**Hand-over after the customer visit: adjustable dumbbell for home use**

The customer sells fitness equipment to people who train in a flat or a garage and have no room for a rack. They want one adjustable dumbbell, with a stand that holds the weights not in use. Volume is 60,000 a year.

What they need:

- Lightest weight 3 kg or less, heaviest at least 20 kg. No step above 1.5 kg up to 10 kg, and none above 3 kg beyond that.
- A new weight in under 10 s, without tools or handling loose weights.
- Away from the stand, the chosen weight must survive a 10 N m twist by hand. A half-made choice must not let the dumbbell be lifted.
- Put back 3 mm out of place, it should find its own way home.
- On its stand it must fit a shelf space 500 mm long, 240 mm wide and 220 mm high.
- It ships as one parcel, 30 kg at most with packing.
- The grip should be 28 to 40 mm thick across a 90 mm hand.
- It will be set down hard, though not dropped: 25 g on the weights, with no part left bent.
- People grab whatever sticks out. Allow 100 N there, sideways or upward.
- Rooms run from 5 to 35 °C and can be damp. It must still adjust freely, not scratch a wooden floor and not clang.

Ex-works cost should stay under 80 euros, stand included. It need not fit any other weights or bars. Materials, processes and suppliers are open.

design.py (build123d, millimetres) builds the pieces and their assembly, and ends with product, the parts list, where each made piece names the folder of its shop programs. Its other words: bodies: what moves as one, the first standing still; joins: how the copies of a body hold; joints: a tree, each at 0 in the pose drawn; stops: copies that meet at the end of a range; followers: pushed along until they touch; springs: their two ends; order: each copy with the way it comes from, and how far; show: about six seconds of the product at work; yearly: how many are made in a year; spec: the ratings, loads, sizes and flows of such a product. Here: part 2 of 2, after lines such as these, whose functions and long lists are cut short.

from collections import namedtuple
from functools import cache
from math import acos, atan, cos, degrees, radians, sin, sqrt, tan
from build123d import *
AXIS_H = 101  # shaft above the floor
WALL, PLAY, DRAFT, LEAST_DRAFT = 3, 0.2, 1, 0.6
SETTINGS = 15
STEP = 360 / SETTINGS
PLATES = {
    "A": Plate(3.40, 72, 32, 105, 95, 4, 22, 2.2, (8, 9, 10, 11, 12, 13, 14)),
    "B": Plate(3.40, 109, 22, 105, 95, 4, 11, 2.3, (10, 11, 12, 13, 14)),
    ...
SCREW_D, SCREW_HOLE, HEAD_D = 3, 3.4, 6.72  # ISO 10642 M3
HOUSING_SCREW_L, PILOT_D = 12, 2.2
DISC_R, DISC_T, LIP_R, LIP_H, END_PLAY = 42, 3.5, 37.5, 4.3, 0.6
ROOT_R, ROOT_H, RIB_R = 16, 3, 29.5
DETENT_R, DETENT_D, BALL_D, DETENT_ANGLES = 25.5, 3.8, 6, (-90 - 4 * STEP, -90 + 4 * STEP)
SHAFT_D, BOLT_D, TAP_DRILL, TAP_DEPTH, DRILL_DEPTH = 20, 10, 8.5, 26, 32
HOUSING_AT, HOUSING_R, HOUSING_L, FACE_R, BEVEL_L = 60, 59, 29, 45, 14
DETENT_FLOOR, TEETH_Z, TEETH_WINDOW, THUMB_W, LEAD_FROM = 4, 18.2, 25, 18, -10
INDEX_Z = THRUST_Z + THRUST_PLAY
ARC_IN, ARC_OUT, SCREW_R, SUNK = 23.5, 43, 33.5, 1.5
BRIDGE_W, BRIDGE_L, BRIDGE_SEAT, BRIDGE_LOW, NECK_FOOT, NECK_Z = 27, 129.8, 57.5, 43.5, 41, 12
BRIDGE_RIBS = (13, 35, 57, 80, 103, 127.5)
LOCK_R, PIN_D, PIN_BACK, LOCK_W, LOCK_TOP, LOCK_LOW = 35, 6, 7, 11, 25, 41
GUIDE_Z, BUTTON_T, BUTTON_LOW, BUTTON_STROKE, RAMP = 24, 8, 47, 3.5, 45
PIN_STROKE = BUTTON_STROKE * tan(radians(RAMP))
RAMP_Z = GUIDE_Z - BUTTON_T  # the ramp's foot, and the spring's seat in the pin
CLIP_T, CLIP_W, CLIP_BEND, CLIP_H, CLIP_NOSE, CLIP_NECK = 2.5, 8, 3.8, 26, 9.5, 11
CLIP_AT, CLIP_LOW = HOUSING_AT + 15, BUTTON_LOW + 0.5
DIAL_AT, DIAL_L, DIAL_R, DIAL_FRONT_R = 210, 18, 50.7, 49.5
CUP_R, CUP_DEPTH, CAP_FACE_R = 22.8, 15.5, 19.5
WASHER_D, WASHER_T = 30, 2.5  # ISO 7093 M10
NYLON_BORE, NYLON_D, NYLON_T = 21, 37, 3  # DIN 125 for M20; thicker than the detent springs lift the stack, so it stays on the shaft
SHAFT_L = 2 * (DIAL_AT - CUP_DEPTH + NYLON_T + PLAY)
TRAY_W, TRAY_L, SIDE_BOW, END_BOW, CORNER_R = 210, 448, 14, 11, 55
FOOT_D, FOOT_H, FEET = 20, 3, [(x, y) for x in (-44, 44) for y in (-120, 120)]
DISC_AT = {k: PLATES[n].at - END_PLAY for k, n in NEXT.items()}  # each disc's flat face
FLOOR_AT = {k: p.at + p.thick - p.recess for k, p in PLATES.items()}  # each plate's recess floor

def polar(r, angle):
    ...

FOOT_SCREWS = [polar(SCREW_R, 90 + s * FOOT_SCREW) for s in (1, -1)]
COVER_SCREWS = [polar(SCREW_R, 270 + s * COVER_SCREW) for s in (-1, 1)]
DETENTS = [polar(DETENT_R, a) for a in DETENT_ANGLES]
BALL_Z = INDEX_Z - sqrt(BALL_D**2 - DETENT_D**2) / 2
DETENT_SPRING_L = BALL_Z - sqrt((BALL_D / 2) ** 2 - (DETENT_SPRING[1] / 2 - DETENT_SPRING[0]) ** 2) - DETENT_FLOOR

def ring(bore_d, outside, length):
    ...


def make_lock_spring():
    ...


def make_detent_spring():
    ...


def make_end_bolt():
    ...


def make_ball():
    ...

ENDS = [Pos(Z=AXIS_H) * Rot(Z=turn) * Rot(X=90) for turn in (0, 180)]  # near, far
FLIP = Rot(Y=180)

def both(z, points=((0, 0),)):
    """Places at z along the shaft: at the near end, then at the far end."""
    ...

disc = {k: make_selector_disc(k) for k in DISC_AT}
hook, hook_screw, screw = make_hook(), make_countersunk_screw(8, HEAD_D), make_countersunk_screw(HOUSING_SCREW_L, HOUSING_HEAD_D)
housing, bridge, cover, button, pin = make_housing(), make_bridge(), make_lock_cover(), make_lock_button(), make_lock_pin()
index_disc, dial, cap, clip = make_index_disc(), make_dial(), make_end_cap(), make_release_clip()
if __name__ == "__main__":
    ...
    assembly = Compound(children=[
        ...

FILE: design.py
        *[at * housing for at in both(HOUSING_AT)],  # Housing
        *[at * bridge for at in both(HOUSING_AT)],  # Bridge
        *[at * cover for at in both(HOUSING_AT)],  # Lock cover
        *[at * FLIP * screw for at in both(HOUSING_AT - SUNK, FOOT_SCREWS + COVER_SCREWS)],  # Housing screw

        *[at * button for at in both(HOUSING_AT)],  # Lock button
        *[at * pin for at in both(HOUSING_AT)],  # Lock pin
        *[at * make_lock_spring() for at in both(HOUSING_AT + SUNK, [(0, -LOCK_R)])],  # Lock spring
        *[at * make_detent_spring() for at in both(HOUSING_AT + DETENT_FLOOR, DETENTS)],  # Detent spring
        *[at * make_ball() for at in both(HOUSING_AT + BALL_Z, DETENTS)],  # Detent ball
        *[at * index_disc for at in both(HOUSING_AT + INDEX_Z)],  # Index disc
        *[at * disc["A"] for at in both(DISC_AT["A"])],  # Selector disc A
        *[at * disc["B"] for at in both(DISC_AT["B"])],  # Selector disc B
        *[at * disc["C"] for at in both(DISC_AT["C"])],  # Selector disc C
        *[at * disc["D"] for at in both(DISC_AT["D"])],  # Selector disc D
        *[at * dial for at in both(DIAL_AT)],  # Dial
        *[at * ring(NYLON_BORE, NYLON_D, NYLON_T) for at in both(DIAL_AT - CUP_DEPTH)],  # Nylon washer
        *[at * ring(BOLT_D + 0.5, WASHER_D, WASHER_T) for at in both(SHAFT_L / 2)],  # End washer
        *[at * make_end_bolt() for at in both(SHAFT_L / 2 + WASHER_T)],  # End bolt
        *[at * cap for at in both(DIAL_AT)],  # End cap
    ])


def made(name, material, finish, **more):
    return {name: {"folder": name.lower().replace(" ", "_"), "material": material, "finish": finish, **more}}


def copies(name, first, count):
    return [f"{name}-{first + n}" for n in range(count)]


def put(names, way, travel=40):
    return {"put": names, "from": way, "travel": travel}


def dials(setting):
    """Both dials turned from 24 kg, as drawn, on to this setting."""
    return dict.fromkeys(("near dial", "far dial"), (setting + 1) % SETTINGS * STEP)


def exercise(setting):
    """Dial a setting, lift the handle with the plates whose hooks lie over a lip, and put it back."""
    rising = ["lift"] + [f"{side} plate {key}" for side in ("near", "far") for key, p in PLATES.items() if setting in p.lifted]
    return [{"move": move, "seconds": 1.1} for move in (dials(setting), dict.fromkeys(rising, LIFT), dict.fromkeys(rising, 0))]


BLACK, RED = "#1d1e21 plastic", "#c81e32 plastic"
UP, DOWN, LIFT = [0, 0, 1], [0, 0, -1], 150
feet = copies("Rubber foot", 1, len(FEET))
bodies = {"tray": ["Tray-1"], "handle": ["Shaft-1", "Grip tube-1", "Grip sleeve-1", "Cross pin-1"]}
joins = [["Label-1", "Tray-1", "glue"], *[[name, "Tray-1", "glue"] for name in feet],
         ["Grip sleeve-1", "Grip tube-1", "overmould"], ["Cross pin-1", "Shaft-1", "press"], ["Cross pin-1", "Grip tube-1", "press"]]
# The handle lifts at each of the fifteen settings; "after" names the one at which it takes no plate along
joints = [{"name": "lift", "type": "slide", "on": "tray", "moves": "handle", "at": [0, 0, AXIS_H], "axis": UP, "range": [0, LIFT], "lifts_off": True, "holds_by": "hand", "after": dials(0)}]
stops = [{"joint": "lift", "at": 0, "between": ["Housing-1", "Tray-1"]}]
followers, springs, groups = [], [], []
LONE_LIP = polar(1, 270 + STEP * 10)  # disc C's shortest lip, across and up
loads = [
    {"on": "Selector disc C-1", "newtons": round(25 * 9.81 * PLATES["C"].kg), "way": [LONE_LIP[0], 0, LONE_LIP[1]],
     "at": [LIP_R * LONE_LIP[0], -FLOOR_AT["C"] - LIP_H + 1.5, AXIS_H + LIP_R * LONE_LIP[1]]},  # set down on the floor at 25 g
    {"on": "Selector disc A-1", "newtons": 200, "way": [0, -1, 0], "at": [0, -FLOOR_AT["A"] - END_PLAY, AXIS_H - RIB_R - 1]},  # held upright by a plate
    {"on": "Release clip-1", "newtons": 230, "way": UP, "at": [0, -CLIP_AT - CLIP_T - CLIP_BEND, AXIS_H - CLIP_LOW - CLIP_T]},  # the full tray, lifted with one dial half set
    {"on": "Bridge-1", "newtons": 100, "way": [1, 0, 0], "at": [-BRIDGE_W / 2, 10 - HOUSING_AT - BRIDGE_L, AXIS_H + BRIDGE_LOW + 3]},  # a hand against its end
    {"on": "Bridge-1", "newtons": 100, "way": UP, "at": [0, -HOUSING_AT - BRIDGE_RIBS[3], AXIS_H + BRIDGE_LOW]},  # picked up by it
]
handle_steps = [{"put": ["Grip tube-1"]}, put(["Grip sleeve-1"], UP), put(["Shaft-1"], [0, 1, 0], SHAFT_L), put(["Cross pin-1"], [1, 0, 0])]  # the sleeve is moulded in place
for n, (side, end) in enumerate(zip(("near", "far"), ENDS), 1):
    def at(z, x=0, y=0):
        return list((end * Pos(x, y, HOUSING_AT + z)).position)

    def one(*names):
        return [f"{name}-{n}" for name in names]

    def slide(name, on, members, place, axis, reach):
        bodies[name] = members
        joints.append({"name": name, "type": "slide", "on": on, "moves": name, "at": place, "axis": axis, "range": reach})

    sign = 2 * n - 3
    out, inward = [0, sign, 0], [0, -sign, 0]
    screws = copies("Housing screw", 4 * n - 3, 4)
    balls, ball_springs = copies("Detent ball", 2 * n - 1, 2), copies("Detent spring", 2 * n - 1, 2)
    carriers = one(*[f"Selector disc {k}" for k in DISC_AT], "Dial")
    bodies["handle"] += one("Housing", "Bridge", "Lock cover", "Lock spring", "Nylon washer", "End washer", "End bolt") + screws + ball_springs
    bodies[f"{side} dial"] = carriers + one("Index disc", "End cap")
    joins += [[*one("End cap", "Dial"), "snap"], [*one("Housing"), "Grip tube-1", "press"]]
    joints.append({"name": f"{side} dial", "type": "hinge", "on": "handle", "moves": f"{side} dial", "at": at(0), "axis": inward, "holds_by": [balls[0], f"Index disc-{n}"]})
    slide(f"{side} button", "handle", one("Lock button"), at(GUIDE_Z, 0, -LOCK_R), UP, [-BUTTON_STROKE, 0])
    slide(f"{side} pin", "handle", one("Lock pin"), at(GUIDE_Z, 0, -LOCK_R), out, [0, PIN_STROKE])
    followers += [{"joint": f"{side} button", "between": [*one("Lock button"), "Tray-1"], "toward": -1},
                  {"joint": f"{side} pin", "between": one("Lock pin", "Lock button"), "toward": 1}]
    springs.append({"copy": f"Lock spring-{n}", "from": ["handle", at(SUNK, 0, -LOCK_R)], "to": [f"{side} pin", at(RAMP_Z, 0, -LOCK_R)]})
    for k, (ball, spring, spot) in enumerate(zip(balls, ball_springs, DETENTS), 1):
        name = f"{side} ball {k}"
        slide(name, "handle", [ball], at(BALL_Z, *spot), out, [INDEX_Z - BALL_D / 2 - BALL_Z, 0])
        followers.append({"joint": name, "between": [ball, f"Index disc-{n}"], "toward": 1})
        springs.append({"copy": spring, "from": ["handle", at(DETENT_FLOOR, *spot)], "to": [name, at(DETENT_FLOOR + DETENT_SPRING_L, *spot)]})
    groups.append({"group": f"{side} housing", "steps": [
        {"put": one("Housing")}, put(one("Lock button"), DOWN), put(one("Lock pin"), inward), put(one("Lock spring"), inward), put(one("Lock cover"), inward), put(screws[2:], inward)]})
    handle_steps += [  # with this end of the shaft up
        put([f"@{side} housing"], out, 200), put(ball_springs, out), put(balls, out), put(one("Index disc"), out, 150),
        {"put": one("Bridge"), "path": [[0, -sign * (SUNK + PLAY), 0], [0, 0, 60]]}, put(screws[:2], inward)]
    for k, (key, carrier) in enumerate(zip(PLATES, carriers)):
        name, hook, hook_screws = f"{side} plate {key}", f"Hook-{2 * k + n}", copies("Hook screw", 4 * k + 2 * n - 1, 2)
        skin, core = one(f"Plate skin {key}", f"Plate core {key}")
        slide(name, "tray", [skin, core, hook, *hook_screws], at(FLOOR_AT[key] - HOUSING_AT), UP, [0, LIFT])
        joints[-1].update(lifts_off=True, holds_by="hand", after={**dials(0), "lift": LIFT})
        stops.append({"joint": name, "at": 0, "between": [skin, "Tray-1"]})
        joins.append([skin, core, "overmould"])
        groups.append({"group": name, "steps": [{"put": [core]}, put([skin], out), put([hook], out), put(hook_screws, out)]})  # the skin is moulded in place
        handle_steps += [put([f"@{name}"], out, 150), put([carrier], out, 150)]
    handle_steps += [put([piece], out) for piece in one("Nylon washer", "End washer", "End bolt")]
handle_steps += [put(["End cap-1"], [0, -1, 0]), put(["End cap-2"], [0, 1, 0])]

product = {
    "name": "Dial-select adjustable dumbbell",
    "yearly": 60000,
    "pieces": {
        **made("Tray", "ABS", BLACK),
        **made("Label", "PET", "white plastic"),
        **made("Release clip", "structural steel S355", "zinc steel"),
        **{n: v for k in PLATES for n, v in made(f"Plate skin {k}", "PP", BLACK).items()},
        **{n: v for k in "ABCD" for n, v in made(f"Plate core {k}", "cast iron", "cast iron").items()},
        **made("Plate core E", "mild steel S235", "steel"),
        **made("Hook", "steel S420MC", "zinc steel"),
        **made("Shaft", "steel C45", "blackened steel"),
        **made("Grip tube", "mild steel S235", "chrome"),
        **made("Grip sleeve", "TPE", "black rubber"),
        **made("Housing", "PA6-GF30", BLACK),
        **made("Bridge", "PA6-GF30", RED),
        **made("Lock cover", "ABS", RED),
        **made("Lock button", "PA6", "white plastic"),
        **made("Lock pin", "acetal (POM)", "white plastic"),
        **made("Lock spring", "spring steel", "steel"),
        **made("Detent spring", "spring steel", "steel"),
        **made("Index disc", "structural steel S355", "zinc steel"),
        **{n: v for k in DISC_AT for n, v in made(f"Selector disc {k}", "PA6-GF30", BLACK).items()},
        **made("Dial", "ABS", BLACK),
        **made("End cap", "ABS", BLACK),
        "Clip screw": {"bought": "TAPPING 3.5x13"},
        "Hook screw": {"bought": "ISO10642 M3x8"},  # set with thread locker, which no join names
        "Housing screw": {"bought": "countersunk thread-forming screw for plastics, 3 x 12", "material": "steel", "finish": "blackened steel",
                          "threads": [{"male": True, "d": SCREW_D, "pitch": -1.3, "from": [0, 0, -2], "to": [0, 0, -HOUSING_SCREW_L]}]},
        "Cross pin": {"bought": "spring pin ISO 8752, 5 x 26", "material": "spring steel", "finish": "blackened steel"},
        "Rubber foot": {"bought": "FOOT 20x3"},
        "Detent ball": {"bought": "BALL 6"},
        "Nylon washer": {"bought": "nylon washer DIN 125, 21 x 37 x 3", "material": "PA6", "finish": "white plastic"},
        "End washer": {"bought": "large washer ISO 7093, 10.5 x 30 x 2.5", "material": "steel", "finish": "zinc steel"},
        "End bolt": {"bought": "ISO4017 M10x25"},  # set with thread locker, which no join names
    },
    "bodies": bodies, "joins": joins, "joints": joints, "stops": stops, "followers": followers, "springs": springs,
    "order": [
        {"group": "tray", "steps": [{"put": ["Tray-1"]}, put(copies("Release clip", 1, 2), DOWN, 60), put(copies("Clip screw", 1, 4), DOWN, 50), put(feet, DOWN), put(["Label-1"], UP)]},
        *groups, {"group": "dumbbell", "steps": handle_steps},
        {"put": ["@tray"]}, put(["@dumbbell"], UP, LIFT),
    ],
    "spec": {"size": [TRAY_W, TRAY_L, None], "grams": 24500, "loads": loads},
    "show": exercise(6) + exercise(14),
}
